**Four-slice pop-up toaster**

**Who and why**
- For families who want four slices at once, but whose worktop is shallow and has wall cupboards above.

**What it must do**
- Toast four slices together, each up to 120 mm wide and 130 mm tall, and 12 to 30 mm thick.
- Lift 150 g of bread by itself. A 130 mm slice must stand at least 50 mm out of the top, and no slice may jump out.
- Go down with no more than 25 N of hand force.
- Offer adjustable browning: shortest run 90 s or less, longest at least 200 s. Also defrost, reheat and cancel.
- Give up its crumbs without being turned over.

**Limits**
- At most 450 mm long, 200 mm deep and 210 mm high.
- At most 2.5 kg with cord.
- 230 V, at most 1,700 W, so that it can share a circuit with a kettle. Plug: CEE 7/7.

**Safety and life**
- IEC 60335-1 and 60335-2-9, and food-contact rules.
- When a run ends, both mains conductors open by at least 3 mm, even if bread has jammed.
- 10,000 runs: five a day for over five years.
- A repair shop can change a heating element with ordinary tools, without bending any sheet.

**Business**
- 200,000 a year.
- Shelf price about 70 euros; factory cost aim 18 euros.

**Who makes it**
- We are a small-appliance maker with plastics moulding, die casting, presswork, tube and wire forming, machining, welding, enamelling, painting, plating and electronics assembly. Suppliers cover springs, rubber, glass, motors, heating elements, cords, fasteners and switches.

## Design

**What four slices ask for**

Two slices end to end need 240 mm, and a 30 mm slice needs a wider slot than that. An ordinary 14 mm slice weighs about 35 g, so four come close to the 150 g load. The other loads are a 25 N push on the lever, the mains current, and heat beside plastic and electronics.

**Two long slots**

Slot, grids and heaters take 58 mm of depth per slot. Four slots abreast need 4 × 58 = 232 mm before any shell, and the limit is 200. Four slices in one row need 480 mm, and the limit is 450. Two slots of 250 × 38 mm, two slices in each, fit both ways.

The lift goes at one end. Under the chamber, its 63 mm stroke would raise the 183 mm toaster to about 246 mm, past the 210 allowed.

**Three heater cards in series**

Ribbon on mica cards heats each face of the bread: one card on each outer side, and a two-sided one in the middle. In series they have 9.7 + 16 + 9.7 = 35.4 ohm, so 230²/35.4 = 1,494 W and 6.5 A. In parallel, a 410 W outer card would need 129 ohm, and a ribbon with a thirteenth of the section.

The outer cards, which are alike, also have an 11 V tap, and one card's tap feeds the timer and magnet. That saves a transformer, and the cost aim decides it. The price is that the whole timer stands at mains potential. A moulded bracket therefore walls it off, and the dial turns on an insulated shaft.

**A hot box held by cool edges**

I expect the chamber's sheets to reach about 420 °C, where zinc melts. They are bare 430 stainless, 0.4 to 0.8 mm. Aluminised steel would be cheaper, but its pierced edges are bare steel beside food.

End wall and reflectors are flat blanks, held by folded tabs. The far end is a cover on four screws, so the cards slide out there and no tab is unbent. The floor hangs from its screwed runners by six necks 12 mm wide, because the runners sit on polypropylene bosses. Crumbs fall through it on to an aluminium tray that slides out at the far end.

**Holding thin and thick bread**

Four wire grids, two to a slot, stand 34 mm apart while the bread is up, and so admit 30 mm slices. Two tongues on the carriage hold them open. Over about the last 13 mm of travel the tongues' tapered tips let the grids' rails in, and springs close the grids until they meet the bread. At the top they can close to 9.6 mm. The shelf's vee centres the slice's foot.

**Down, hold, up**

A 5 mm steel rod guides both carriage and lever. The knob's outer edge is 64 mm from it, and the slider's bushes span 68 mm, so the slider would jam only at a friction of 68/(2 × 64) = 0.53.

The return spring has 24 turns of 0.75 mm wire, 12 mm outside: 0.093 N/mm. Stretched 51.5 mm with the carriage up it pulls 4.8 N, and at 114.5 mm, latched, 10.6 N. The bought magnet is rated at 45 N, four times that. It holds only while the timer feeds it, so the lever won't stay down without mains.

A dashpot would slow the pop-up surely, but it is one more bought part. Damping grease in the bushes is meant to do the job for less, and must be proved.

**Opening both poles when bread jams**

If the lever were fixed to the carriage, jammed bread would hold the switch closed. So the lever sits on a slider of its own, which travels 9 mm further than the carriage. A release spring between them pulls about 6.1 N when latched and 3.4 N at the end of those 9 mm. It lifts the slider even if the carriage stays down.

The slider's wedge spreads two bronze leaves on to two fixed contacts, so live and neutral switch together. Open, each pair of tips stands 10.7 − 5 − 0.4 − 2 = 3.3 mm apart.

**Shell and base**

A 0.4 mm stainless band forms top and ends, and two drawn, painted steel panels close the sides. These sheets cover about 0.18 m² and weigh some 0.55 kg. At 0.8 mm they would add as much again and break the mass limit.

The slots' rolled edges are separate drawn collars, spot-welded from below. The polished band then needs only piercing and bending.

One flame-retardant polypropylene moulding makes the base. It carries the rod's socket, the tray's runners, air inlets, feet and screw bosses, so the 200,000 a year pay for one large tool instead of many brackets.

**Processes at 200,000 a year**

- Bent sheet parts run in progressive dies: one thickness per part, and slots with webs the punches can leave standing.
- Flat walls are blanked in one stroke.
- Plastic parts are moulded with even walls and draft. Slider, bracket and contact block are glass-filled PBT, for heat and insulation.
- Grids are bent and cross-welded from stainless wire.
- Bought: heater cards, magnet, contact rivets, potentiometer, tactile switches, cord with plug, rubber feet, clips and screws.

**Order of assembly**

1. Tab end wall and reflectors to the floor. Slide in cards and grids, then screw on the end cover.
2. Feed in carriage and slider. Add springs, buffer, chamber top and rod.
3. Fit bracket, timer, magnet, cord and power board to the base, then screw down the chamber.
4. Join collars, trim, beads and panels to the band. Lower this shell over the chamber and screw it from below.
5. Push on knob, buttons and dial; add feet and tray.

**Check against the brief**

- Four slices: met for size, with 250 mm slots and 34 mm between open grids. Browning is to be tested: the head of a 130 mm slice stands 10 to 16 mm above the top ribbon. If it stays pale, the top rows must be set closer. Short thin slices can lean a little, as the grids close least low down.
- Size: met, 403.5 × 174 × 183 mm over knob and beads. Use under wall cupboards stays open: IEC 60335-2-9 wants a warning against toasting below anything that burns, so the brief's author must decide whether drawing it out from under them for use will do.
- Mass: about 2.2 kg with cord by estimate; to be weighed.
- Power and plug: met, 1,494 W of 1,700 and CEE 7/7.
- Lifting 150 g: to be tested. Bread and moving parts weigh 3.2 N, which leaves 1.6 N for friction. That should do when greased, but not dry. Four 30 mm slices, about 300 g, leave almost nothing and may stop short. If they do, the return spring must be made stronger, and its size worked out together with the hop.
- Standing out: met, about 56 mm against 50, with the carriage at its top. There is no extra lift, so slices under about 73 mm stay below the roof.
- No jumping: to be tested. I estimate a hop of 35 to 70 mm, depending on the grease, and a lone slice leaves the slot at 73. Those lie too close: the grease's drag, hot and cold, must be worked out, and a dashpot added if it is too little.
- Hand force: about 14 N greased and 19 N dry by estimate; to be tested. The knob travels 72 mm for 63 mm of lift.
- Browning and functions: planned for 60 to 240 s; to be tested with the controller's firmware.
- Both poles: the gap is 3.3 mm on nominal sizes, but not shown with tolerances. Only 0.3 mm is to spare, and a leaf leaning 0.6° uses it up: 29 × tan 0.6° = 0.3. So the contacts must be set wider apart, and the gap measured on first samples. Release with jammed bread is to be tested on every toaster.
- Crumbs: met with the sliding tray for all that fall through the floor's slots; some may stay on the solid strips under the heater cards. For those it isn't met until the strips slope toward the slots; holes in the outer strips would drop crumbs beside the tray. The base may warp under it, so runners and detent need checking on first mouldings.
- Heater change: not yet met. No sheet is bent, and four screws free the cover. The chamber must also be unscrewed from the base, whose rim stands 2 mm higher than the outer cards' feet. But knob, dial and buttons must come off before the shell can, and the buttons' barbs have square backs, so they may break. Before release those backs must slope, enough to let go for a tool but not for fingers, as the live timer lies behind; the slope is to be worked out and a heater change tried on samples.
- 10,000 runs: to be tested. The return spring works at 8 × 10.6 × 11.25/(π × 0.75³) = 720 MPa in its coils, modest for such wire. Its hooks bend at twice that, 1,440 MPa, and their fatigue life has yet to be worked out.
- Standards: not yet met, as the shell's earth path must change before release; the rest, food contact included, is to be tested. I doubt the timer board's temperature most, as it stands 37 mm from the hot end wall. It must be calculated before release, as must that of the slider's posts on the cam plate. The painted panels are earthed only through their tabs, which must be masked from paint. The shell's earth lead is laid by hand with no clip, so assembly must check it. It must be screwed to the shell from below, through the base, once the shell is on. It then needs no slack for lifting the shell, and clips in the base can hold it off the slider and the hot end wall. Still to be worked out are the screw's way in, where an air inlet now lies, a nut fixed to the shell's foot, and what holds the terminal there until the screw bites. The tray's earthing spring is bent deeper than its notch, which lifts the nose by 1 mm. At 3 × 190,000 × 0.032/25³ = 1.17 N/mm it presses on the tray with about 1.1 N at rest; a nose only as deep as the notch would give under 0.1 N. That contact must be measured too, and so must the pull that frees the tray, about 5 N by estimate. The model doesn't yet have the changes to the shell's earth path and the buttons: it still has the unclipped earth lead and the barbs' square backs.
- Cost: not costed. The heater tap, the grease and the single base moulding serve it. The stainless chamber and screwed cover work against it, and the first saving to examine is aluminised steel for the two reflectors alone, as they stand behind the outer heater cards, away from the food.

design.py (build123d, millimetres) builds the pieces and their assembly, and ends with product, the parts list, where each made piece names the folder of its shop programs. Its other words: bodies: what moves as one, the first standing still; joins: how the copies of a body hold; joints: a tree, each at 0 in the pose drawn; after: joints that move first; holds_by: the pair that keeps a setting, or hand, or load; flexible: thin and springy; stops: copies that meet at the end of a range; followers: pushed along until they touch; springs: their two ends; cables: drawn only; order: each copy with the way it comes from, and how far; show: about six seconds of the product at work; set: formed after fitting; comes_out: pulls right out; prop: only held or worked on; bends: pressed aside as the other moves; limbs: a latch, tab or flap that bends as part of its piece; carries: the load of its use; yearly: how many are made in a year; spec: the ratings, loads, sizes and flows of such a product. Part 1 of 2:

FILE: design.py
"""Pop-up toaster with two long slots, 230 V 1500 W."""
from functools import cache
from math import cos, pi, radians, sin, sqrt, tan

from build123d import *


SHEET = 0.4
SCREW_PILOT, SCREW_CLEAR, BOSS_R, BOSS_DRAFT = 2.4, 3.4, 3, 0.01  # ST2.9 tapping screws
TAB_W, TAB_FOLD, TAB_R = 6, 3, 0.25  # folded tabs

# Shell
HEIGHT, SEAT_Z, END_X, BAND_Y = 182, 23, 183.5, 60.5
LEAN, SHOULDER_R, CROWN_R = 2.5, 54, 2100  # ends and roof both lean by LEAN; the shoulders begin just past the slots
APEX_Z = HEIGHT + CROWN_R * (1 / cos(radians(LEAN)) - 1)
SLOT_L, SLOT_W, SLOT_Y, SLOT_R = 250, 38, 29, 6
COLLAR_R, COLLAR_LAP = 1.6, 5
RIM_Y, RIM_INSET = BAND_Y + 2 * SHEET, SHEET + 0.1
PANEL_Y, PANEL_EDGE_R, BULGE_R, DOME_R, DOME_Z = 83, 14, 2300, 1800, 45
BEAD_W, BEAD_T, BEAD_R, BEAD_Y = 3.5, 1.2, 0.5, 59.6
LUG_W, LUG_H, LUG_UP, LUG_X = 13, 5, (15, 85), 102
FOOT_X, FOOT_Y, FOOT_W, FOOT_L, EARTH_FOOT_Y = 177, 51.5, 12, 11, -20  # band's feet
CLIP_T = 0.5  # speed clips on the feet and on the end cover
LEVER_SLOT_W, LEVER_SLOT_UP, LEVER_SLOT_TURN, TRIM_D = 5, 40.5, 30, 2

# Base
BASE_X, BASE_Y, BASE_H, BASE_R, BASE_TAPER, RIM_W, RIM_R = 188.5, 87, 27, 18, 1.2, 3.2, 2
BASE_WALL, BASE_UNDER, PAD_H, LEG_X, LEG_Y = 2, 8, 1, 135, 57
DECK_Z = BASE_UNDER + BASE_WALL
PAD_AT, PAD_HOLE, WELL_R, WELL_TOP = (170, 68), 5, 3.2, SEAT_Z - 2.6
VENT_PITCH, VENT_COUNT, VENT_Y, END_VENT_X, LEDGES_X = 9, 14, 62, 178, (-110, 0, 110)
TRAY_X, TRAY_Y, TRAY_Z, TRAY_H, TRAY_RAMP = (-174, 124), 44, 11, 8, 10
DETENT_X, DETENT_H, DETENT_SLOPE, KEY_X, KEY_W, KEY_Z = -136, 1.5, 0.8, -162, 8, 16.5
HANDLE_T, HANDLE_SCREW_Y, HANDLE_SCREW_Z, FINGER_HOLE_W = 2.4, 28, 16.5, 42
CORD_X, CORD_Z, CORD_D, CLAMP_Y, CLAMP_Z, CLAMP_PITCH = 152, 16, 6.8, 70, 19.5, 17

# Chamber
WALL_X, FLOOR_Z, FLOOR_T, TOP_Z, TOP_T, REFLECTOR_Y, MARGIN = 127, 24, 0.6, 172, 0.8, 60, 3.5
WALL_H, MID_Z = TOP_Z - FLOOR_Z - FLOOR_T, (TOP_Z + FLOOR_Z + FLOOR_T) / 2
WALL_TABS, REFLECTOR_TABS = (-54, 54), (-119, 10, 119)  # the middle tab lets a reflector in one way round only
COVER_Y, COVER_LAP_X, COVER_LAP_H, COVER_SCREW_X, COVER_SCREW_PITCH = REFLECTOR_Y - CLIP_T, 139.5, 62, 135, 50
FLOOR_SCREW, EARTH_X, CRUMB_PITCH, CRUMB_SLOT, TUNNEL_Y = (120, 70.5), 100, 12.5, (36, 10), 48
RUNNER_Y, NECK_PITCH, NECK_W, NECK_GAP = (66, 75), 70, 12, 2.5
STEP_X, STEP_Z, STEP_END, STEP_W = 144.4, 164, 156.5, 110
CARD_Y, CARD_Z, CARD_EARS, CARD_TABS, CARD_EAR_H, TERMINAL_X, LIVE_GAP = 56, (30, 169), (45, 140), (70, 118), 10, 133.5, 3.5
RIBBON_TOP, RIBBON_PITCH, RIBBON_COUNT = 165, 9, 14

# Centring grids
RAIL_D, RAIL_Y, RAIL_L, RAIL_SHORT, RAIL_HOOK = 2, 19.5, 270, 131, 4.5
PIVOT_Z, CAM_Z, TOP_RAIL_Z, SWING = 32, 98, 157, 5.2
BAR_D, BAR_PITCH, BAR_COUNT, BAR_KNEE_Z, BAR_HOOK, BAR_END_X = 1.5, 24, 10, 166.5, (5, 2), 124.8
GRID_SPRING_X, GRID_SPRING_D, GRID_SPRING_WIRE, ANCHOR_Y, ANCHOR_RISE = 129.8, 4, 0.25, 22, 12.5

# Carriage and slider: heights as they stand when latched
STROKE, LOST_MOTION = 63, 9  # the knob travels both; the lost motion alone opens the mains switch
PLATE_X, PLATE_T, PLATE_Z, CROSSBAR_H = 135.5, 1.2, 12.5, 14
CAM_FULL_Z, CAM_TIP_Z, CAM_ANGLE = 85, 99, 30
SHELF_Z, SHELF_H, SHELF_W, SHELF_T, SHELF_ROOT_H, FINGER_W, FINGER_PITCH, FINGER_COUNT = 38.5, 10, 25, 0.6, 24, 11, 20, 12
ROD_D, ROD_AT, ROD_TIP_D, ROD_TIP_L, BUFFER_D = 5, (151, 0), 4, 3.5, 8
YOKE_T, YOKE_X, YOKE_Y, YOKE_Z, EYE_R = 2, (144.5, 153.5), -8.5, (16, 97), 6
SLIDER_X, SLIDER_T, SLIDER_Z = 154.1, 2.4, (YOKE_Z[0] + YOKE_T, YOKE_Z[1] - YOKE_T - LOST_MOTION)
BUSH_D, BUSH_L, BUSH_W = ROD_D + 0.2, 12, 9.6
LEVER_T, LEVER_SCREWS, ARM_Z, ARM_H, ARM_STEP, ARM_END, BARB_X, BARB_H = 2, ((9.5, 66.5), (9.5, 81.5)), 62, 5, 1, 198, 194.5, 0.45
SPRING_X, SPRING_D, SPRING_WIRE = 136.5, 12, 0.75
RELEASE_Y, PEG_Z, PEG_D, RELEASE_D, RELEASE_WIRE = 16, 50, 3, 4.5, 0.5
MAGNET_AT, MAGNET_D, MAGNET_H, CUSHION_T, KEEPER_T, KEEPER_SCREW = (149.5, -22), 18, 11, 1.5, 2, (151, -36)
MAGNET_Z = DECK_Z + CUSHION_T  # on its cushion the magnet tilts to lie flat on the keeper
KEEPER_Z = MAGNET_Z + MAGNET_H
WEDGE_W, WEDGE_TIP_W, WEDGE_L, WEDGE_Z = 21.3, 6, 11, (47, 57, 68)

# Mains switch
BOARD_T, POWER_X, POWER_Y, POWER_Z = 1.6, (139.5, 161), (19, 60), 18.4
POWER_SCREWS, WIRE_PAD_X, CHANNEL_X, CLIPS_Y = ((144, 56), (156.5, 56)), 157.5, 160.5, (-42, -6, 10)
SWITCH_Y, LEAF_X, LEAF_W, LEAF_T, LEAF_Y, LEAF_H, LEAF_PIN = 36, 148, 6, 0.3, 5, 38, 3
CONTACT_Y, CONTACT_H, CONTACT_T, LEAF_SLOT, BLOCK_H = 10.7, 33, 0.5, (3.4, 0.7), 4
TIP_D, TIP_H, TIP_SHANK = 4, 1, 2

# Controls
CONTROL_Z, BUTTONS_Y, DIAL_Y = 50, (-32, -16, 0), 36
BUTTON_D, BUTTON_X, BUTTON_H, DIAL_D, DIAL_X, DIAL_H, CAP_D = 10, 173.5, 12.5, 26, 180, 14, 17
BUTTON_PLAY, BUTTON_BARB, BUTTON_BARB_Z = 0.25, 0.65, 1.6
KNOB_X, KNOB_D, KNOB_H, RING_H, RING_BORE, GUARD_X, GUARD_W = 201, 28, 10, 3, 19, 185, 28
KNOB_Z = ARM_Z + STROKE + LOST_MOTION - 1
TIMER_X, TIMER_Y, TIMER_Z = 164, (-46, 48), (31, 58)
TIMER_SCREWS = ((-24, 42.5), (19, 50))
BRACKET_X, BRACKET_Z, BRACKET_T, BRACKET_SCREW_X, BRACKET_EARS = 175.3, 19, 2, 169, (-36, 30)
SWITCH_H, STEM_D, STEM_H, POT_H, SHAFT_D, SHAFT_FLAT, SHAFT_H = 3.5, 3.5, 15, 6.8, 6, 4.5, 25

SIDES = (-1, 1)
END = Plane((END_X, 0, SEAT_Z), (0, 1, 0), (cos(radians(LEAN)), 0, sin(radians(LEAN))))  # the band's control end
UP = (Align.CENTER, Align.CENTER, Align.MIN)


# Features that several pieces share

def span(x0, x1, y0, y1, r=0, mode=Mode.ADD):
    """A rectangle between limits, in the open sketch."""
    with Locations(((x0 + x1) / 2, (y0 + y1) / 2)):
        size = abs(x1 - x0), abs(y1 - y0)
        return RectangleRounded(*size, r, mode=mode) if r else Rectangle(*size, mode=mode)


def strip(plane, points, width, t=SHEET, r=None):
    """Bent sheet: its middle line runs through the points, with inside radius r."""
    with BuildPart() as sheet:
        with BuildSketch(plane):
            with BuildLine():
                FilletPolyline(points, radius=(r or t) + t / 2) if len(points) > 2 else Line(points)
            trace(line_width=t)
        extrude(amount=width / 2, both=True)
    return sheet.part


def tab(root, along, fold, grip, folded):
    """A tab that passes through a sheet and is folded over it, grip beyond its root."""
    rise, r = grip + SHEET / 2, TAB_R + SHEET / 2
    points = [(0, 0), (rise, 0), (rise, TAB_FOLD)] if folded else [(0, 0), (rise + TAB_FOLD - r * (2 - pi / 2), 0)]
    return strip(Plane(root, along, Vector(along).cross(Vector(fold))), points, TAB_W, r=TAB_R)


def wire(path, d):
    with BuildPart() as part:
        with BuildSketch(Plane(path @ 0, z_dir=path % 0)):
            Circle(d / 2)
        sweep(path=path)
    return part.part


def boss(z0, z1, depth):
    """In the open part: a drafted boss with the pilot hole of a tapping screw."""
    with Locations((0, 0, z0)):
        Cone(BOSS_R + (z1 - z0) * BOSS_DRAFT, BOSS_R, z1 - z0, align=UP)
    with Locations((0, 0, z1 - depth)):
        Cone(SCREW_PILOT / 2 - depth * BOSS_DRAFT, SCREW_PILOT / 2, depth, align=UP, mode=Mode.SUBTRACT)


def corners(x, y):
    return [(i * x, j * y) for i in SIDES for j in SIDES]


# Shell

@cache
def arch(inset, z0):
    """The shell seen from the side, inset from the band's outer face, down to z0."""
    slope = tan(radians(LEAN))
    x = (END_X - slope * (APEX_Z - SEAT_Z)) / (1 - slope ** 2)
    half = [(END_X + slope * SEAT_Z, 0), (x, APEX_Z - slope * x)]
    with BuildSketch() as side:
        with BuildLine():
            line = FilletPolyline([*half, (0, APEX_Z), *((-u, v) for u, v in half[::-1])], radius=[SHOULDER_R, CROWN_R, SHOULDER_R])
            Line(line @ 1, line @ 0)
        make_face()
        if inset:
            offset(amount=-inset, kind=Kind.INTERSECTION)
        split(bisect_by=Plane.XZ.offset(-z0), keep=Keep.BOTTOM)
    return side.sketch


def lug_places():
    """Points on the band's outer face where a panel's tab holds, each with its inward direction."""
    right = [(END.from_local_coords((0, up)), -END.z_dir) for up in LUG_UP]
    right += [(Vector(LUG_X, 0, APEX_Z - LUG_X * tan(radians(LEAN))), Vector(0, 0, -1).rotate(Axis.Y, LEAN))]
    return [(Vector(s * p.X, 0, p.Z), Vector(s * n.X, 0, n.Z)) for p, n in right for s in SIDES]


def shoulder_plane():
    """Touches the band at the top of the lever slot."""
    face = arch(0, SEAT_Z)
    arc = face.edges().filter_by(GeomType.CIRCLE).sort_by(Axis.X)[-1]
    normal = Vector(cos(radians(LEAN + LEVER_SLOT_TURN)), 0, sin(radians(LEAN + LEVER_SLOT_TURN)))
    return Plane(Vector(arc.arc_center.X, 0, arc.arc_center.Y) + normal * SHOULDER_R, (0, 1, 0), normal)


def bread_slot(grown, mode=Mode.ADD):
    return RectangleRounded(SLOT_L + 2 * grown, SLOT_W + 2 * grown, SLOT_R + grown, mode=mode)


def make_band():
    with BuildPart() as band:
        with BuildSketch(Plane.XZ):
            add(arch(0, SEAT_Z + 2))
            add(arch(SHEET, SEAT_Z), mode=Mode.SUBTRACT)
        extrude(amount=BAND_Y, both=True)
        with BuildSketch():  # bread slots: their cut edges lie flat on the collars
            with GridLocations(0, 2 * SLOT_Y, 1, 2):
                bread_slot(COLLAR_R)
        extrude(amount=HEIGHT + 1, mode=Mode.SUBTRACT)
        for plane, ends in ((END, (LEVER_SLOT_UP, 115)), (shoulder_plane(), (-24, 0))):  # lever slot
            with BuildSketch(plane.offset(1)):
                SlotCenterPoint((0, sum(ends) / 2), (0, ends[1]), LEVER_SLOT_W)
            extrude(amount=-10, mode=Mode.SUBTRACT)
        with BuildSketch(Plane.YZ):  # buttons and dial
            with Locations([(y, CONTROL_Z) for y in BUTTONS_Y]):
                Circle(BUTTON_D / 2 + 0.7)
            with Locations((DIAL_Y, CONTROL_Z)):
                Circle(DIAL_D / 2 + 0.8)
        extrude(amount=END_X + 1, mode=Mode.SUBTRACT)
        mid = lambda z: END_X - SHEET / 2 / cos(radians(LEAN)) - (z - SEAT_Z) * tan(radians(LEAN))
        sole = SEAT_Z + SHEET / 2
        for x, y in corners(1, FOOT_Y) + [(1, EARTH_FOOT_Y)]:  # feet
            points = [(mid(SEAT_Z + 3), SEAT_Z + 3), (mid(sole), sole), (END_X - FOOT_L, sole)]
            add(strip(Plane.XZ.offset(-y), [(x * u, v) for u, v in points], FOOT_W))
            with Locations((x * FOOT_X, y, sole)):
                Cylinder(SCREW_CLEAR / 2, 2, mode=Mode.SUBTRACT)
        for point, inward in lug_places():  # stirrups for the panels' tabs
            for s in SIDES:
                plane = Plane(point, (0, s, 0), Vector(0, s, 0).cross(inward))
                add(strip(plane, [(BAND_Y - 1, SHEET / 2), (RIM_Y - SHEET / 2, SHEET / 2), (RIM_Y - SHEET / 2, LUG_H)], LUG_W))
                with BuildSketch(plane):
                    span(BAND_Y, RIM_Y + 1, -1, RIM_INSET + SHEET + 0.25)
                extrude(amount=TAB_W / 2 + 0.4, both=True, mode=Mode.SUBTRACT)
    return band.part


def throat(inset):
    """The solid that a slot's collar is drawn into, inset from its upper face."""
    with BuildPart() as solid:
        extrude(Plane.XZ * arch(SHEET + inset, TOP_Z - 10), SLOT_W, both=True)
        with BuildSketch(Plane.XY.offset(TOP_Z - 2 - inset)):
            bread_slot(inset)
        extrude(amount=20, mode=Mode.SUBTRACT)
        pocket = solid.edges().filter_by_position(Axis.X, -SLOT_L / 2 - 1, SLOT_L / 2 + 1).filter_by_position(Axis.Y, -SLOT_W / 2 - 1, SLOT_W / 2 + 1)
        fillet([e for e in pocket if min((e @ 0).Z, (e @ 1).Z) > TOP_Z], COLLAR_R - inset)
        fillet(solid.edges().filter_by_position(Axis.Z, TOP_Z - 3, TOP_Z - 1.5), COLLAR_R + inset)
    return solid.part


def make_slot_collar():  # the slot's turned-down edge is a pressing of its own
    """Rounds the slot's mouth, stiffens the roof and leads into the chamber."""
    with BuildPart() as collar:
        add(throat(0))
        add(throat(SHEET), mode=Mode.SUBTRACT)
        with BuildSketch(Plane.XY.offset(TOP_Z + SHEET)):
            bread_slot(COLLAR_R + COLLAR_LAP)
        extrude(amount=20, mode=Mode.INTERSECT)
    return collar.part


def dome(inset):
    """The solid that a side panel is drawn over, inset from its outer face."""
    with BuildPart() as solid:
        with BuildSketch(Plane.YZ):
            with Locations((PANEL_Y - DOME_R, DOME_Z)):
                Circle(DOME_R - inset)
            span(30, 100, -20, HEIGHT + 10, mode=Mode.INTERSECT)
        axis = Axis((0, PANEL_Y - BULGE_R, 0), (0, 0, 1))
        revolve(solid.pending_faces.pop().rotate(axis, -6), axis, 12)
        extrude(Plane.XZ * arch(RIM_INSET + inset, 5), 100, dir=(0, 1, 0), mode=Mode.INTERSECT)
        crown = solid.faces().sort_by(Axis.Y)[-1]
        fillet(crown.edges().sort_by(Axis.Z)[1:], PANEL_EDGE_R - inset)
    return solid.part


def make_side_panel(folded=True):
    with BuildPart() as panel:
        add(dome(0))
        add(dome(SHEET), mode=Mode.SUBTRACT)
        split(bisect_by=Plane.XZ.offset(-RIM_Y), keep=Keep.BOTTOM)
        split(bisect_by=Plane.XY.offset(SEAT_Z))
        for point, inward in lug_places():
            add(tab(point + inward * (RIM_INSET + SHEET / 2) + Vector(0, RIM_Y + 0.3, 0), (0, -1, 0), inward, SHEET + 0.3, folded))
    return panel.part


def bead_path():
    edges = (Plane.XZ * arch(-BEAD_T / 2, SEAT_Z + 0.1)).edges().sort_by(Axis.Z)[1:]
    return Wire(Wire(edges).order_edges())


def make_bead():
    path = bead_path()
    with BuildPart() as bead:
        with BuildSketch(Plane(path @ 0, (0, 1, 0), path % 0)):
            RectangleRounded(BEAD_W, BEAD_T, BEAD_R)
        sweep(path=path)
    return bead.part


def trim_path():
    """A loop round the lever slot, which opens at its lower end."""
    low, high, half = END.offset(TRIM_D / 2), shoulder_plane().offset(TRIM_D / 2), (LEVER_SLOT_W + TRIM_D) / 2
    knee = high.origin - high.y_dir * (SHOULDER_R + TRIM_D / 2) * tan(radians(LEVER_SLOT_TURN / 2))
    side = [low.from_local_coords((0.1, LEVER_SLOT_UP - half)), low.from_local_coords((half, LEVER_SLOT_UP - half)),
            knee + Vector(0, half, 0), high.from_local_coords((half, half))]
    radii = [half - 0.5, SHOULDER_R + TRIM_D / 2, half - 0.5]
    with BuildLine() as path:
        FilletPolyline(side + [Vector(p.X, -p.Y, p.Z) for p in side[::-1]], radius=radii + radii[::-1])
    return path.wire()


def make_slot_trim():
    return wire(trim_path(), TRIM_D)


# Base

def plan(inset):
    with BuildSketch() as outline:
        Rectangle(2 * (BASE_X - inset), 4 * BASE_Y)
        for s in SIDES:
            with Locations((0, s * (BASE_Y - BULGE_R))):
                Circle(BULGE_R - inset, mode=Mode.INTERSECT)
        fillet(outline.vertices(), BASE_R - inset)
    return outline.sketch


def tub(z0, inset0, z1, inset1, wall):
    """The base's outer body, or with a wall its room: tapered, and relieved between the four feet."""
    with BuildPart() as body:
        loft([Pos(Z=z0) * plan(inset0), Pos(Z=z1) * plan(inset1)], ruled=True)
        for size in ((2 * (LEG_X + wall) + 0.6, 4 * BASE_Y), (4 * BASE_X, 2 * (LEG_Y + wall) + 0.6)):
            with BuildSketch():
                Rectangle(*size)
            extrude(amount=BASE_UNDER + wall, taper=2, mode=Mode.SUBTRACT)
    return body.part


def base_body():
    """The base's outside, with the wells of the shell's screws."""
    with BuildPart() as body:
        add(tub(PAD_H, BASE_TAPER, BASE_H - RIM_R, 0, 0))
        extrude(Pos(Z=BASE_H - RIM_R) * plan(0), RIM_R, dir=(0, 0, 1))
        fillet(body.edges().group_by(Axis.Z)[-1], RIM_R - 0.2)
        with Locations([(*p, BASE_UNDER) for p in corners(FOOT_X, FOOT_Y)]):
            Cone(WELL_R + 0.2, WELL_R, WELL_TOP - BASE_UNDER, align=UP, mode=Mode.SUBTRACT)
    return body.part

def make_base():
    clamp_screws = [(CORD_X + s * CLAMP_PITCH / 2, CLAMP_Y) for s in SIDES]
    with BuildPart() as base:
        add(base_body())
        add(tub(PAD_H + BASE_WALL, BASE_TAPER + BASE_WALL + 0.3, BASE_H, RIM_W, BASE_WALL), mode=Mode.SUBTRACT)
        # all that follows lies inside or behind
        with Locations([(*p, BASE_UNDER + 0.5) for p in corners(FOOT_X, FOOT_Y)]):
            Cone(WELL_R + 1.8, WELL_R + 1.5, SEAT_Z - CLIP_T - BASE_UNDER - 0.5, align=UP)
        with Locations([(*p, BASE_UNDER) for p in corners(FOOT_X, FOOT_Y)]):
            Cone(WELL_R + 0.2, WELL_R, WELL_TOP - BASE_UNDER, align=UP, mode=Mode.SUBTRACT)
            Cylinder(SCREW_CLEAR / 2, BASE_H, align=UP, mode=Mode.SUBTRACT)
        with Locations((*ROD_AT, DECK_Z)):  # the rod's socket
            Cone(ROD_D / 2 + 1.8, ROD_D / 2 + 1.7, 5, align=UP)
            Cylinder(ROD_D / 2 + 0.1, 5, align=UP, mode=Mode.SUBTRACT)
        mouth = TRAY_X[0] + 1.5
        ribs = [(CHANNEL_X + 1.1, CHANNEL_X + 2.9, TIMER_Y[0], TIMER_Y[1] - 4, DECK_Z, BRACKET_Z),  # seat of the bracket
                *[(CHANNEL_X - 2.3, CHANNEL_X - 1.1, y - 3, y + 3, DECK_Z, DECK_Z + 5) for y in CLIPS_Y],  # grip the neutral lead against it
                (POWER_X[0] + 2, POWER_X[1] - 3, POWER_Y[0], POWER_Y[0] + 1.5, DECK_Z, POWER_Z),  # seat of the power board
                *[(CHANNEL_X + 2, BASE_X - 2, y - 0.8, y + 0.8, DECK_Z, BRACKET_Z) for y in BRACKET_EARS],  # take the push on the buttons
                (POWER_X[0] - 1.6, POWER_X[0], 2 - LEG_Y, LEG_Y - 2, DECK_Z, DECK_Z + 4),  # takes the push on the magnet
                (TRAY_X[1], TRAY_X[1] + 1.6, -TRAY_Y + 5, TRAY_Y - 5, DECK_Z, TRAY_Z + 5),  # the tray's stop
                (CORD_X - 4, CORD_X + 4, CLAMP_Y - 1, CLAMP_Y + 1, PAD_H + BASE_WALL, CORD_Z - CORD_D / 2 + 0.3)]  # the cord's saddle
        for s in SIDES:
            with BuildSketch(Plane.XY.offset(DECK_Z)):  # the tray's guides, flared at the mouth
                inner = [(mouth + 2, TRAY_Y + 2), (mouth + 2 + TRAY_RAMP, TRAY_Y + 0.4), (TRAY_X[1] - 3, TRAY_Y + 0.4)]
                outer = [(TRAY_X[1] - 3, TRAY_Y + 2), (mouth + 2 + TRAY_RAMP, TRAY_Y + 2), (mouth + 2, TRAY_Y + 3.6)]
                Polygon([(x, s * y) for x, y in (inner + outer)[::s]], align=None)
            extrude(amount=TRAY_Z + 5 - DECK_Z, taper=0.75)
            ribs += [(mouth + 1, TRAY_X[1] - 3, s * (TRAY_Y - 8), s * (TRAY_Y - 9.5), DECK_Z, TRAY_Z),  # its runners
                     (-FOOT_X + WELL_R + 0.5, -WALL_X - 6, s * (TUNNEL_Y + 1), s * (TUNNEL_Y + 2.6), DECK_Z, FLOOR_Z - 2)]  # walls of its tunnel
            for x in LEDGES_X:  # the panels stand on these
                wall_y = BASE_Y - x * x / 2 / BULGE_R - 1.5
                ribs += [(x - 0.8, x + 0.8, s * wall_y, s * (wall_y - 6), DECK_Z, SEAT_Z)]
        for *limits, z0, z1 in ribs:
            with BuildSketch(Plane.XY.offset(z0)):
                span(*limits)
            extrude(amount=z1 - z0, taper=0.75)
        for places, z0, z1, depth in ((corners(*FLOOR_SCREW), DECK_Z, FLOOR_Z, 13), (POWER_SCREWS, DECK_Z, POWER_Z, 8.8),
                                      ([(BRACKET_SCREW_X, y) for y in BRACKET_EARS], DECK_Z, BRACKET_Z, 9),
                                      (clamp_screws, PAD_H + BASE_WALL, CLAMP_Z, 16)):
            with Locations(*places):
                boss(z0, z1, depth)
        with BuildSketch(Plane.XY.offset(BASE_UNDER)):  # air inlets and the magnet's screw
            with GridLocations(VENT_PITCH, 2 * VENT_Y, VENT_COUNT, 2):
                SlotOverall(20, 4, rotation=90)
            with Locations((END_VENT_X, 0)), GridLocations(0, VENT_PITCH, 1, 6):
                SlotOverall(10, 4)
            with Locations(MAGNET_AT):
                Circle(SCREW_CLEAR / 2)
        extrude(amount=BASE_WALL, mode=Mode.SUBTRACT)
        with Locations([(*p, PAD_H) for p in corners(*PAD_AT)]):
            Cylinder(PAD_HOLE / 2, BASE_WALL, align=UP, mode=Mode.SUBTRACT)
        with BuildSketch(Plane.XY.offset(BASE_H)):  # the tray's mouth
            span(-BASE_X - 5, mouth, -TRAY_Y - 1.2, TRAY_Y + 1.2)
        extrude(amount=-BASE_H + 4, taper=1, mode=Mode.SUBTRACT)
        with BuildSketch(Plane.XZ):  # one ramp over the deck's edge and the runners
            Polygon((mouth - 1, BASE_UNDER + 0.6), (mouth + TRAY_RAMP, TRAY_Z + 0.2), (mouth - 1, TRAY_Z + 0.2), align=None)
        extrude(amount=TRAY_Y + 0.6, both=True, mode=Mode.SUBTRACT)
        add(cord_hole(), mode=Mode.SUBTRACT)
    return base.part


def cord_hole(length=12):
    return Solid.make_cylinder(CORD_D / 2 + 0.2, length, Plane((CORD_X, CLAMP_Y + 6, CORD_Z), z_dir=(0, 1, 0)))


def make_cord_clamp():
    with BuildPart() as clamp:
        with BuildSketch():
            SlotCenterToCenter(CLAMP_PITCH, 8)
            with GridLocations(CLAMP_PITCH, 0, 2, 1):
                Circle(SCREW_CLEAR / 2, mode=Mode.SUBTRACT)
        extrude(amount=2.8)
        with BuildSketch():  # teeth that bite the sheath
            with GridLocations(0, 4, 1, 2):
                Rectangle(9, 1.6)
        extrude(amount=-1, taper=20)
    return clamp.part


def make_crumb_tray():
    z, (x0, x1) = SHEET / 2, TRAY_X
    with BuildPart() as tray:
        add(strip(Plane.XZ, [(x0 + z, TRAY_H + 2), (x0 + z, z), (x1 - z, z), (x1 - z, TRAY_H)], 2 * TRAY_Y - 12))
        add(strip(Plane.YZ.offset((x0 + x1) / 2), [(z - TRAY_Y, TRAY_H), (z - TRAY_Y, z), (TRAY_Y - z, z), (TRAY_Y - z, TRAY_H)], x1 - x0 - 4))
        with Locations([Pos(x0, s * HANDLE_SCREW_Y, HANDLE_SCREW_Z - TRAY_Z) * Rot(Y=90) for s in SIDES]):
            Cylinder(SCREW_CLEAR / 2, 3, mode=Mode.SUBTRACT)
        with BuildSketch(Plane.YZ.offset(x1 - 1)):  # passes the floor's key only the right way up
            span(-KEY_W / 2 - 2.5, KEY_W / 2 + 2.5, KEY_Z - TRAY_Z - 1, TRAY_H + 2, 1)
        extrude(amount=2, mode=Mode.SUBTRACT)
        with BuildSketch(Plane.XZ):  # the rims' notch for the spring, and their lead-in
            with Locations((DETENT_X, TRAY_H - DETENT_H)):
                Polygon((-1, 0), (1, 0), (1 + 2 / DETENT_SLOPE, 2), (-1 - 2 / DETENT_SLOPE, 2), align=None)
            Polygon((x1 - 14, TRAY_H), (x1 - 1.5, TRAY_H - 4), (x1 - 1.5, TRAY_H), align=None)
        extrude(amount=TRAY_Y, both=True, mode=Mode.SUBTRACT)
    return tray.part


def make_tray_spring():
    """Its nose drops into a notch of the tray's rim: it keeps the tray in, and earths it."""
    z, low, r = -SHEET / 2, TRAY_Z + TRAY_H - DETENT_H - FLOOR_Z - 1.5, 6 * SHEET  # drawn free: the notch lifts the nose by 1 mm
    return strip(Plane.XZ, [(-33, z), (-25, z), (-5, low + 5 * DETENT_SLOPE), (0, low), (5, low + 5 * DETENT_SLOPE)], 6, r=r)


def make_tray_handle():
    """A finger goes in under its bar and hooks behind it."""
    with BuildPart() as handle:
        with BuildSketch() as outline:
            span(-TRAY_Y, TRAY_Y, 5 - HANDLE_SCREW_Z, BASE_H - HANDLE_SCREW_Z)
            span(-FINGER_HOLE_W / 2, FINGER_HOLE_W / 2, -HANDLE_SCREW_Z, 0, mode=Mode.SUBTRACT)
            fillet(outline.vertices(), 2)
        extrude(amount=HANDLE_T)
        with GridLocations(2 * HANDLE_SCREW_Y, 0, 2, 1):
            boss(HANDLE_T, BASE_X + TRAY_X[0], BASE_X + TRAY_X[0] - 1.8)
    return handle.part


# Chamber

def tab_slots(t):
    """In the open sketch of a sheet of thickness t: the slots that take the tabs of the end wall and reflectors."""
    with Locations([(WALL_X + SHEET / 2, y) for y in WALL_TABS]):
        Rectangle(1.5 * t, TAB_W + 0.5, mode=Mode.SUBTRACT)
    with Locations([(x, s * (REFLECTOR_Y + SHEET / 2)) for x in REFLECTOR_TABS for s in SIDES]):
        Rectangle(TAB_W + 0.5, 1.5 * t, mode=Mode.SUBTRACT)


def make_floor():
    """Hangs by necks between two runners in the incoming air, which keep its heat from the base's bosses.
    Its long end roofs the tray's tunnel, so that no finger reaches the heaters' terminals."""
    z, x, (y0, y1), key, length = FLOOR_T / 2, WALL_X + MARGIN, RUNNER_Y, KEY_Z - FLOOR_Z, 2 * FLOOR_SCREW[0] + 10
    with BuildPart() as floor:
        with BuildSketch() as flat:
            Rectangle(2 * x, 2 * (REFLECTOR_Y + MARGIN))
            span(6 - FOOT_X, 0, -TUNNEL_Y - 3, TUNNEL_Y + 3)
            span(-END_X, 0, -TRAY_Y, TRAY_Y)
            fillet(flat.vertices(), 1.5)
            Rectangle(length, 2 * y0 + 4)
            with GridLocations(NECK_PITCH, 2 * y0 - NECK_GAP, 4, 2):
                SlotOverall(NECK_PITCH - NECK_W, NECK_GAP, mode=Mode.SUBTRACT)
            with GridLocations(CRUMB_PITCH, 2 * TRAY_Y - CRUMB_SLOT[0], 20, 2):  # crumbs fall through, a finger doesn't pass
                SlotOverall(*CRUMB_SLOT, rotation=90, mode=Mode.SUBTRACT)
            span(KEY_X - 3, KEY_X - key + 1.5, -KEY_W / 2 - 1, KEY_W / 2 + 1, 0.5, Mode.SUBTRACT)
            tab_slots(FLOOR_T)
        extrude(amount=FLOOR_T)
        add(strip(Plane.XZ, [(KEY_X - 4, z), (KEY_X, z), (KEY_X, key)], KEY_W, FLOOR_T))  # stops a tray that is upside down
        for s in SIDES:
            add(strip(Plane.YZ, [(s * (y0 + 1), z), (s * y1, z), (s * y1, -5)], length, FLOOR_T))
        with Locations(*corners(*FLOOR_SCREW), (EARTH_X, FLOOR_SCREW[1])):
            Cylinder(SCREW_CLEAR / 2, 2, mode=Mode.SUBTRACT)
    return floor.part


def make_chamber_top():
    z, step = TOP_T / 2, STEP_Z - TOP_Z
    with BuildPart() as top:
        with BuildSketch():
            RectangleRounded(2 * (WALL_X + MARGIN), 2 * (REFLECTOR_Y + MARGIN), 2)
            with GridLocations(0, 2 * SLOT_Y, 1, 2):
                bread_slot(SHEET + 1, Mode.SUBTRACT)
            tab_slots(TOP_T)
        extrude(amount=TOP_T)
        add(strip(Plane.XZ, [(WALL_X + 2, z), (STEP_X, z), (STEP_X, step + z), (STEP_END, step + z)], STEP_W, TOP_T))
        with Locations((*ROD_AT, step)):
            Cylinder(ROD_TIP_D / 2 + 0.1, 2, mode=Mode.SUBTRACT)
        with Locations([(SPRING_X, s * 2.5) for s in SIDES]):  # the springs' hooks
            Cylinder(1.25, 2, mode=Mode.SUBTRACT)
        with Locations([(GRID_SPRING_X + 0.5, s * (SLOT_Y + ANCHOR_Y)) for s in SIDES]):
            Cylinder(0.8, 2, mode=Mode.SUBTRACT)
    return top.part


def edge_tabs(places, folded):
    """In the open part: tabs on the upper and lower edge of an upright sheet."""
    for x in places:
        for s, grip in zip(SIDES, (FLOOR_T, TOP_T)):
            add(tab((x, s * WALL_H / 2, SHEET / 2), (0, s, 0), (0, 0, -1), grip, folded))


def end_holes():
    """In the open sketch of the end wall or cover: what guides the shelves and places the grids and cards."""
    with Locations([(s * SLOT_Y, -MID_Z) for s in SIDES]):
        span(-1, 1, SHELF_Z - SHELF_H - 1.2, SHELF_Z + STROKE + 2, mode=Mode.SUBTRACT)
        for s in SIDES:
            with Locations((s * RAIL_Y, PIVOT_Z)):
                Circle(RAIL_D / 2 + 0.15, mode=Mode.SUBTRACT)
            for z, inside in ((CAM_Z, 1.5), (TOP_RAIL_Z, RAIL_D / 2)):
                shut = RAIL_Y - (z - PIVOT_Z) * sin(radians(SWING))
                span(s * (shut - inside), s * (RAIL_Y + 1.5), z - 2.2, z + 2, 0.5, Mode.SUBTRACT)
    cards = (-CARD_Y, 0, CARD_Y)
    with Locations([(y, z - MID_Z) for y in cards for z in CARD_TABS]):  # bare mica tabs place the cards
        Rectangle(2 * SHEET, CARD_EAR_H + 0.4, mode=Mode.SUBTRACT)
    with Locations([(y, z - MID_Z) for y in cards for z in CARD_EARS]):  # the live ears pass through air
        Rectangle(2 * (LIVE_GAP + SHEET), CARD_EAR_H + 2 * LIVE_GAP, mode=Mode.SUBTRACT)


def make_end_wall(folded=True):
    up, half = SHELF_Z + STROKE, SHELF_W / 2 + 1.5
    with BuildPart() as wall:
        with BuildSketch():
            RectangleRounded(2 * REFLECTOR_Y - 0.6, WALL_H, 1)
            end_holes()
            with Locations([(s * SLOT_Y, -MID_Z) for s in SIDES]):  # let the shelves and the top rails' hooks through
                vee = [(0, up - 2.5), (half, up + half - 2.5), (half, up + half + 2.5), (0, up + 2.5), (-half, up + half + 2.5), (-half, up + half - 2.5)]
                Polygon(vee, align=None, mode=Mode.SUBTRACT)
                for s in SIDES:
                    span(s * (RAIL_Y - 1.5), s * (RAIL_Y + 1.5), TOP_RAIL_Z, TOP_RAIL_Z + RAIL_HOOK + 1, 0.5, Mode.SUBTRACT)
            with Locations([(s * (SLOT_Y - ANCHOR_Y), TOP_RAIL_Z - ANCHOR_RISE - MID_Z) for s in SIDES]):  # the grid springs' hooks
                Circle(0.8, mode=Mode.SUBTRACT)
        extrude(amount=SHEET)
        edge_tabs(WALL_TABS, folded)
    return wall.part


def make_end_cover():
    """Closes the chamber's far end. Its flanges are screwed between the reflectors; with it off, the heater cards slide out."""
    y, z, depth = COVER_Y - SHEET / 2, SHEET / 2, COVER_LAP_X - WALL_X
    with BuildPart() as cover:
        with BuildSketch():
            RectangleRounded(2 * (COVER_Y - 2 * SHEET), WALL_H - 0.4, 1)
            end_holes()
        extrude(amount=SHEET)
        for s in SIDES:
            add(strip(Plane.XZ, [(s * (y - 1.5), z), (s * y, z), (s * y, depth)], COVER_LAP_H))
        with BuildSketch(Plane.YZ):
            with Locations([(s * COVER_SCREW_PITCH / 2, COVER_SCREW_X - WALL_X) for s in SIDES]):
                Circle(SCREW_CLEAR / 2)
        extrude(amount=REFLECTOR_Y, both=True, mode=Mode.SUBTRACT)
    return cover.part


def make_reflector(folded=True):
    with BuildPart() as reflector:
        with BuildSketch() as flat:
            Rectangle(2 * WALL_X + 4, WALL_H)
            span(-COVER_LAP_X, 0, -COVER_LAP_H / 2, COVER_LAP_H / 2)  # laps the end cover's flange
            fillet(flat.vertices(), 1)
            with Locations([(-COVER_SCREW_X, s * COVER_SCREW_PITCH / 2) for s in SIDES]):
                Circle(SCREW_CLEAR / 2, mode=Mode.SUBTRACT)
        extrude(amount=SHEET)
        edge_tabs(REFLECTOR_TABS, folded)
    return reflector.part


def make_heater(centre=False):
    """Nichrome ribbon on a mica card, under mica strips; an eyelet terminal in each long ear."""
    eyelets = [(s * TERMINAL_X, z) for s in SIDES[:1 if centre else 2] for z in CARD_EARS]
    with BuildPart() as card:
        with BuildSketch():
            span(3 - WALL_X, WALL_X - 3, *CARD_Z)
            with GridLocations(80, 0, 3, 1):  # stands between the chamber's floor and top
                span(-10, 10, FLOOR_Z + FLOOR_T + 0.05, TOP_Z - 0.2)
            with Locations([(0, z) for z in CARD_TABS]):
                Rectangle(2 * WALL_X - 0.6, CARD_EAR_H + 8)
                Rectangle(2 * WALL_X + 4.4, CARD_EAR_H)
            with Locations([(x * (1 - 3 / TERMINAL_X), z) for x, z in eyelets]):
                Rectangle(14, CARD_EAR_H)
        extrude(amount=SHEET / 2, both=True)
        for s in SIDES[0 if centre else 1:]:
            with BuildSketch(Plane.XY.offset(s * SHEET / 2)):
                with Locations((0, RIBBON_TOP - (RIBBON_COUNT - 1) * RIBBON_PITCH / 2)):
                    with GridLocations(0, RIBBON_PITCH, 1, RIBBON_COUNT):
                        Rectangle(2 * WALL_X - 14, 1.2)
                    with GridLocations(80, 0, 3, 1):
                        Rectangle(7, RIBBON_COUNT * RIBBON_PITCH - 3)
            extrude(amount=s * 0.3)
        with Locations(eyelets):
            Cylinder(2.2, 1.2)
    return card.part


# Centring grids

def make_rail():
    with BuildPart() as rail:
        Cylinder(RAIL_D / 2, RAIL_L, rotation=(0, 90, 0))
    return rail.part


def top_rail_path():
    with BuildLine() as path:
        FilletPolyline((-RAIL_SHORT, 0), (RAIL_SHORT + 4.5, 0), (RAIL_SHORT + 4.5, RAIL_HOOK), radius=RAIL_D)
    return path.wire()


def make_top_rail():
    return wire(top_rail_path(), RAIL_D)


def guard_path():
    """One wire runs up and down; each upright hooks back toward the heater at its top."""
    places = [-BAR_END_X, *((k - (BAR_COUNT - 1) / 2) * BAR_PITCH for k in range(BAR_COUNT)), BAR_END_X]
    upright = [(0, PIVOT_Z - 4), (0, BAR_KNEE_Z), (BAR_HOOK[0], BAR_KNEE_Z + BAR_HOOK[1])]
    with BuildLine() as path:
        FilletPolyline([(x, y, z) for k, x in enumerate(places) for y, z in upright[::-SIDES[k % 2]]], radius=2.5)
    return path.wire()


def make_guard_wire():
    return wire(guard_path(), BAR_D)


def coil(d, wire_d, length):
    with BuildPart() as spring:
        Cylinder(d / 2, length, align=UP)
        Hole(d / 2 - wire_d)
    return spring.part


GRID_PULL = Vector(0, RAIL_Y + ANCHOR_Y, ANCHOR_RISE)  # from a top rail across its slot to the spring's anchor
GRID_SPRING_L = round(GRID_PULL.length - RAIL_D / 2, 1)
SPRING_Z = PLATE_Z + CROSSBAR_H + STROKE
RELEASE_Z = PEG_Z + PEG_D / 2 + LOST_MOTION
RELEASE_L = YOKE_Z[1] - YOKE_T - RELEASE_Z


def make_grid_spring():
    return coil(GRID_SPRING_D, GRID_SPRING_WIRE, GRID_SPRING_L)


def make_return_spring():
    return coil(SPRING_D, SPRING_WIRE, TOP_Z - SPRING_Z)


def make_release_spring():
    return coil(RELEASE_D, RELEASE_WIRE, RELEASE_L)


# Carriage

def make_cam_plate():
    """Two tongues hold the grids open, until their tapered tips pass the rails."""
    full = RAIL_Y - RAIL_D / 2
    tip = full - (CAM_TIP_Z - CAM_FULL_Z) * tan(radians(CAM_ANGLE))
    with BuildPart() as plate:
        with BuildSketch() as flat:
            span(-SLOT_Y, SLOT_Y, PLATE_Z, PLATE_Z + CROSSBAR_H)
            with GridLocations(2 * SLOT_Y, 0, 2, 1):
                Polygon((-full, PLATE_Z), (full, PLATE_Z), (full, CAM_FULL_Z), (tip, CAM_TIP_Z), (-tip, CAM_TIP_Z), (-full, CAM_FULL_Z), align=None)
            fillet(flat.vertices(), 1.5)
            with Locations((0, PLATE_Z + CROSSBAR_H - 3.5)):  # the spring's hook
                Circle(1.25, mode=Mode.SUBTRACT)
        extrude(amount=PLATE_T)
    return plate.part


def make_shelf():
    """Its fingers form a vee that leads the slice's foot to the middle; the tall root takes two welds."""
    root = PLATE_X - SHELF_T / 2
    with BuildPart() as shelf:
        with BuildSketch(Plane.XZ):
            span(-WALL_X - 5, WALL_X + 3, -SHELF_H, -1)
        extrude(amount=SHELF_T / 2, both=True)
        add(strip(Plane.XY.offset(SHELF_ROOT_H / 2 - SHELF_H), [(WALL_X + 2, 0), (root, 0), (root, 9)], SHELF_ROOT_H, SHELF_T))
        for k in range(FINGER_COUNT):
            plane = Plane.YZ.offset((k - (FINGER_COUNT - 1) / 2) * FINGER_PITCH)
            add(strip(plane, [(0, -3), (0, 0), (SIDES[k % 2] * SHELF_W / 2, SHELF_W / 2)], FINGER_W, SHELF_T))
    return shelf.part


def make_yoke():
    """Guides the bread carriage: its two eyes run on the rod, below and above the slider."""
    z, (x0, x1), (low, high), back = YOKE_T / 2, YOKE_X, YOKE_Z, PLATE_X + PLATE_T + YOKE_T / 2
    with BuildPart() as yoke:
        add(strip(Plane.YZ.offset((x0 + x1) / 2), [(0, low + z), (YOKE_Y, low + z), (YOKE_Y, high - z), (0, high - z)], x1 - x0, YOKE_T, 0.8 * YOKE_T))
        add(strip(Plane.XY.offset(low + 9.5), [(x0 + 1, YOKE_Y), (back, YOKE_Y), (back, -SLOT_Y)], 9, YOKE_T))
        for level, reach in ((low, EYE_R), (high - YOKE_T, RELEASE_Y + 4)):
            with BuildSketch(Plane.XY.offset(level)):
                span(x0, ROD_AT[0] + EYE_R, 0.5 - EYE_R, reach, 1.5)
            extrude(amount=YOKE_T)
        with Locations((*ROD_AT, low)):
            Cylinder(ROD_D / 2 + 0.15, high, align=UP, mode=Mode.SUBTRACT)
        with Locations((ROD_AT[0], RELEASE_Y, high)):  # the release spring's hook
            Cylinder(1, 2 * YOKE_T, mode=Mode.SUBTRACT)
    return yoke.part

def slider_pins(beyond=0):
    """The bores of the slider's two bushes and of its keeper's screw, each with the way that it opens."""
    low, high = SLIDER_Z
    bores = [(BUSH_D, ROD_AT, low + BUSH_L, BUSH_L, -1), (BUSH_D, ROD_AT, high - BUSH_L, BUSH_L, 1), (SCREW_PILOT, KEEPER_SCREW, KEEPER_Z + KEEPER_T + 10, 10, -1)]
    return [(Solid.make_cylinder(d / 2, length + beyond + 0.5, Plane((y, z - 0.5 * s, x - SLIDER_X), z_dir=(0, s, 0))), s) for d, (x, y), z, length, s in bores]


def make_slider():
    """Carries lever, keeper and switch wedge, and insulates them from each other. It pushes the bread carriage down, but rises
    without it when the magnet lets go, so both poles open even if bread jams. Its bushes hold the rod's damping grease."""
    (low, high), (tip, full, top), seat, screw_y = SLIDER_Z, WEDGE_Z, KEEPER_Z + KEEPER_T, KEEPER_SCREW[1]
    with BuildSketch() as wedge:
        with Locations((SWITCH_Y, 0)):
            Polygon((-WEDGE_TIP_W / 2, tip), (WEDGE_TIP_W / 2, tip), (WEDGE_W / 2, full), (WEDGE_W / 2, top), (-WEDGE_W / 2, top), (-WEDGE_W / 2, full), align=None)
        fillet(wedge.vertices(), 2.5)
    with BuildPart() as slider:
        with BuildSketch() as plate:
            span(-BUSH_W / 2, LEVER_SCREWS[0][0] + 5, low, high)
            span(0, SWITCH_Y + WEDGE_W / 2 + 1, tip - 1, top + 10)
            span(screw_y - 7, 0, seat - KEEPER_T, seat + 22)
            span(screw_y - 5, -BUSH_W / 2, 0, seat, mode=Mode.SUBTRACT)  # the toe beyond it keeps the keeper from turning
            fillet(plate.vertices().filter_by_position(Axis.Y, seat + 1, high - 1), 2)
        extrude(amount=SLIDER_T)
        with BuildSketch():  # two bushes with a rib on each side of the rod, and the keeper's seat
            span(-BUSH_W / 2, BUSH_W / 2, low, high)
            span(1.6 - BUSH_W / 2, BUSH_W / 2 - 1.6, low + BUSH_L, high - BUSH_L, 1, Mode.SUBTRACT)
            span(screw_y, YOKE_Y - 4, seat, seat + 2)
        extrude(amount=ROD_AT[0] - BUSH_W / 2 - SLIDER_X, taper=0.6)
        with BuildSketch():
            span(screw_y - BOSS_R, screw_y + BOSS_R, seat, seat + 10)
        extrude(amount=KEEPER_SCREW[0] - BOSS_R - SLIDER_X, taper=0.6)
        extrude(wedge.sketch - offset(wedge.sketch, -1.6, mode=Mode.PRIVATE), -WEDGE_L, taper=0.6)
        with BuildSketch():  # two posts bear on the cam plate, so that the slider can't turn
            with Locations((-SLOT_Y, seat + 17), (SLOT_Y, top + 5.5)):
                SlotOverall(7, 2.4, rotation=90)
        extrude(amount=PLATE_X + PLATE_T + 0.4 - SLIDER_X, taper=0.6)
        with Locations(Pos(RELEASE_Y, PEG_Z) * Rot(X=180)):
            Cone(PEG_D / 2, PEG_D / 2 - 0.1, 9, align=UP)
        with Locations([Pos(*p) * Rot(X=180) for p in LEVER_SCREWS]):
            boss(0, 6.5, 6.5 + SLIDER_T)
        add([pin for pin, _ in slider_pins(1)], mode=Mode.SUBTRACT)
    return slider.part


def make_lever():
    """The arm that carries the knob; its foot is screwed to the slider."""
    x, top, neck, head = SLIDER_X + SLIDER_T + LEVER_T / 2, SLIDER_Z[1], ARM_Z + ARM_STEP, ARM_Z + ARM_H
    with BuildPart() as lever:
        with BuildSketch(Plane.XZ):
            Polygon((x + 4, ARM_Z), (GUARD_X + 1.8, ARM_Z), (GUARD_X + 3, neck), (BARB_X, neck), (BARB_X, neck - BARB_H), (BARB_X + 1, neck - BARB_H),
                    (ARM_END, neck + 0.5), (ARM_END, head - 0.7), (ARM_END - 1, head), (GUARD_X - 4, head), (x + 13, head + 2), (x + 6, top), (x + 4, top), align=None)
        extrude(amount=LEVER_T / 2, both=True)
        add(strip(Plane.XY.offset((ARM_Z + top) / 2), [(x + 5, 0), (x, 0), (x, LEVER_SCREWS[0][0] + 5)], top - ARM_Z, LEVER_T))
        with Locations([Pos(x, *p) * Rot(Y=90) for p in LEVER_SCREWS]):
            Cylinder(SCREW_CLEAR / 2, 2 * LEVER_T, mode=Mode.SUBTRACT)
    return lever.part


def make_keeper():
    """Its zinc coat is the gap that keeps the magnet from sticking when it is switched off."""
    with BuildPart() as keeper:
        with BuildSketch():
            span(MAGNET_AT[0] - MAGNET_D / 2 + 0.5, MAGNET_AT[0] + MAGNET_D / 2 - 0.5, KEEPER_SCREW[1] - 4.8, MAGNET_AT[1] + MAGNET_D / 2, 1)
            with Locations(KEEPER_SCREW):
                Circle(SCREW_CLEAR / 2, mode=Mode.SUBTRACT)
        extrude(amount=KEEPER_T)
    return keeper.part


def make_rod():
    with BuildPart() as rod:
        Cylinder(ROD_D / 2, STEP_Z - DECK_Z, align=UP)
        Cylinder(ROD_TIP_D / 2, STEP_Z - DECK_Z + ROD_TIP_L, align=UP)
        chamfer(rod.edges().filter_by(GeomType.CIRCLE).sort_by(Axis.Z)[0], 0.3)
    return rod.part


def make_buffer():
    return coil(BUFFER_D, (BUFFER_D - ROD_D) / 2 + 0.1, STEP_Z - YOKE_Z[1] - STROKE)


def make_magnet():
    with BuildPart() as magnet:
        Cylinder(MAGNET_D / 2, MAGNET_H, align=UP)
        Cylinder(1.5, 6, align=UP, mode=Mode.SUBTRACT)
    return magnet.part


# Mains switch

def contact_strip(points, t):
    """A bronze strip with a hole for its silver tip and a pin to solder; it is moulded into the contact block."""
    with BuildPart() as contact:
        add(strip(Plane.YZ, [(0, 1), *points], LEAF_W, t, 3 * t))
        with Locations((0, 0, -BOARD_T - 1.5)):
            Box(LEAF_PIN, t, BOARD_T + 3, align=UP)
        with Locations((0, 0, CONTACT_H)):
            Cylinder(TIP_SHANK / 2, 2 * t, rotation=(90, 0, 0), mode=Mode.SUBTRACT)
    return contact.part


def make_contact_leaf():
    return contact_strip([(0, LEAF_H), (2.5, LEAF_H + 2.5)], LEAF_T)


def make_fixed_contact():
    return contact_strip([(0, CONTACT_H + 3)], CONTACT_T)


def make_tip(t):
    """A contact rivet, as set in a strip of thickness t."""
    with BuildPart() as tip:
        Cylinder(TIP_SHANK / 2, t)
        with Locations((0, 0, t / 2)):
            Cone(TIP_D / 2, TIP_D / 2 - 0.4, TIP_H, align=UP)
        with Locations((0, 0, -t / 2 - 0.5)):
            Cylinder(1.5, 0.5, align=UP)
    return tip.part


def switch_parts():
    """Leaves, fixed contacts and their tips as they stand in the block, whose z points to the control end."""
    leaves, fixed = ([Plane.YZ.location.inverse() * Pos(Y=s * y) * Rot(Z=90 - 90 * s) for s in SIDES] for y in (LEAF_Y, CONTACT_Y))
    return ([p * make_contact_leaf() for p in leaves], [p * make_fixed_contact() for p in fixed],
            [p * Pos(Z=CONTACT_H) * Rot(X=-90) * make_tip(LEAF_T) for p in leaves], [p * Pos(Z=CONTACT_H) * Rot(X=90) * make_tip(CONTACT_T) for p in fixed])


def make_contact_block():
    """Sets the strips' places and takes their spring forces, so that the solder only conducts."""
    with BuildPart() as block:
        with BuildSketch():
            span(-CONTACT_Y - 2.5, CONTACT_Y + 2.5, 0, BLOCK_H, 0.5)
        extrude(amount=LEAF_W / 2 + 1.5, both=True, taper=0.6)
        for strips in switch_parts()[:2]:
            add(strips, mode=Mode.SUBTRACT)
    return block.part


LEAF_PADS = [SWITCH_Y + s * y for s in SIDES for y in (LEAF_Y, CONTACT_Y)]


def make_power_board():
    with BuildPart() as board:
        with BuildSketch():
            span(*POWER_X, *POWER_Y)
            with Locations(POWER_SCREWS):
                Circle(1.6, mode=Mode.SUBTRACT)
            with Locations([(LEAF_X, y) for y in LEAF_PADS]):
                SlotOverall(*LEAF_SLOT, mode=Mode.SUBTRACT)
            with Locations([(WIRE_PAD_X, y) for y in LEAF_PADS]):
                Circle(0.8, mode=Mode.SUBTRACT)
        extrude(amount=BOARD_T)
    return board.part


# Controls

def make_timer_board():
    with BuildPart() as board:
        with BuildSketch():
            span(*TIMER_Y, *TIMER_Z)
            with Locations(TIMER_SCREWS):
                Circle(1.6, mode=Mode.SUBTRACT)
            with Locations([(DIAL_Y + s * 4.4, CONTROL_Z - 0.5) for s in SIDES]):  # the potentiometer's lugs
                Circle(0.9, mode=Mode.SUBTRACT)
        extrude(amount=BOARD_T)
    return board.part


def make_bracket():
    """Carries the timer board, which is at mains potential, and walls it off: with the dial pulled off, only the insulated shaft shows."""
    r, depth = DIAL_D / 2 + 3, BRACKET_X - TIMER_X - BOARD_T
    with BuildPart() as bracket:
        with BuildSketch() as wall:
            span(BRACKET_EARS[0] - 5, DIAL_Y, CONTROL_Z - 11.5, CONTROL_Z + 10)
            span(DIAL_Y - r, DIAL_Y + r, CONTROL_Z - r, CONTROL_Z + r)
            fillet(wall.vertices().filter_by_position(Axis.Y, CONTROL_Z, HEIGHT), 2)
            for y in BRACKET_EARS:
                span(y - 5, y + 5, BRACKET_Z, CONTROL_Z)
            with Locations([(y, CONTROL_Z) for y in BUTTONS_Y]):
                Circle(BUTTON_D / 2 + BUTTON_PLAY, mode=Mode.SUBTRACT)
            with Locations((DIAL_Y, CONTROL_Z)):
                Circle(SHAFT_D / 2 + 0.4, mode=Mode.SUBTRACT)
        extrude(amount=BRACKET_T)
        with Locations([Pos(*p) * Rot(X=180) for p in TIMER_SCREWS]):
            boss(0, depth, depth)
        reach = BRACKET_X - BRACKET_SCREW_X
        for y in BRACKET_EARS:  # forked feet, with a cheek on each side
            with BuildSketch():
                span(y - 5, y + 5, BRACKET_Z, TIMER_Z[0] - 1)
                span(y - 3.3, y + 3.3, BRACKET_Z + BRACKET_T, TIMER_Z[0], mode=Mode.SUBTRACT)
            extrude(amount=CHANNEL_X + 1 - BRACKET_X, taper=0.6)
            with BuildSketch(Plane.XZ.offset(-BRACKET_Z)):
                Polygon((y - 1.6, -reach), (y - 1.7, -reach - 9), (y + 1.7, -reach - 9), (y + 1.6, -reach), align=None)
                with Locations((y, -reach)):
                    Circle(1.6)
            extrude(amount=3, both=True, mode=Mode.SUBTRACT)
    return bracket.part


def make_switch():
    with BuildPart() as switch:
        Box(6, 6, SWITCH_H, align=UP)
        with Locations((0, 0, SWITCH_H)):
            Hole(STEM_D / 2 + 0.05, 1.5)
    return switch.part


def make_switch_stem():
    with BuildPart() as stem:
        with Locations((0, 0, SWITCH_H - 1.25)):
            Cylinder(STEM_D / 2, STEM_H - SWITCH_H + 1.25, align=UP)
    return stem.part


def make_potentiometer():
    with BuildPart() as pot:
        Box(9.8, 11, POT_H, align=UP)
        with Locations((0, 0, POT_H)):
            Hole(SHAFT_D / 2 + 0.05, POT_H - 1)
    return pot.part


def flatted(tight=0):
    """The 6 mm D-shaft of a 9 mm potentiometer."""
    with BuildSketch() as section:
        Circle(SHAFT_D / 2 - tight)
        span(-SHAFT_D, SHAFT_D, -SHAFT_D, SHAFT_D / 2 - SHAFT_FLAT + tight, mode=Mode.SUBTRACT)
    return section.sketch


def make_pot_shaft():
    with BuildPart() as shaft:
        with Locations((0, 0, 1)):
            Cylinder(SHAFT_D / 2, POT_H, align=UP)
        extrude(Pos(Z=POT_H) * flatted(), SHAFT_H - POT_H)
    return shaft.part
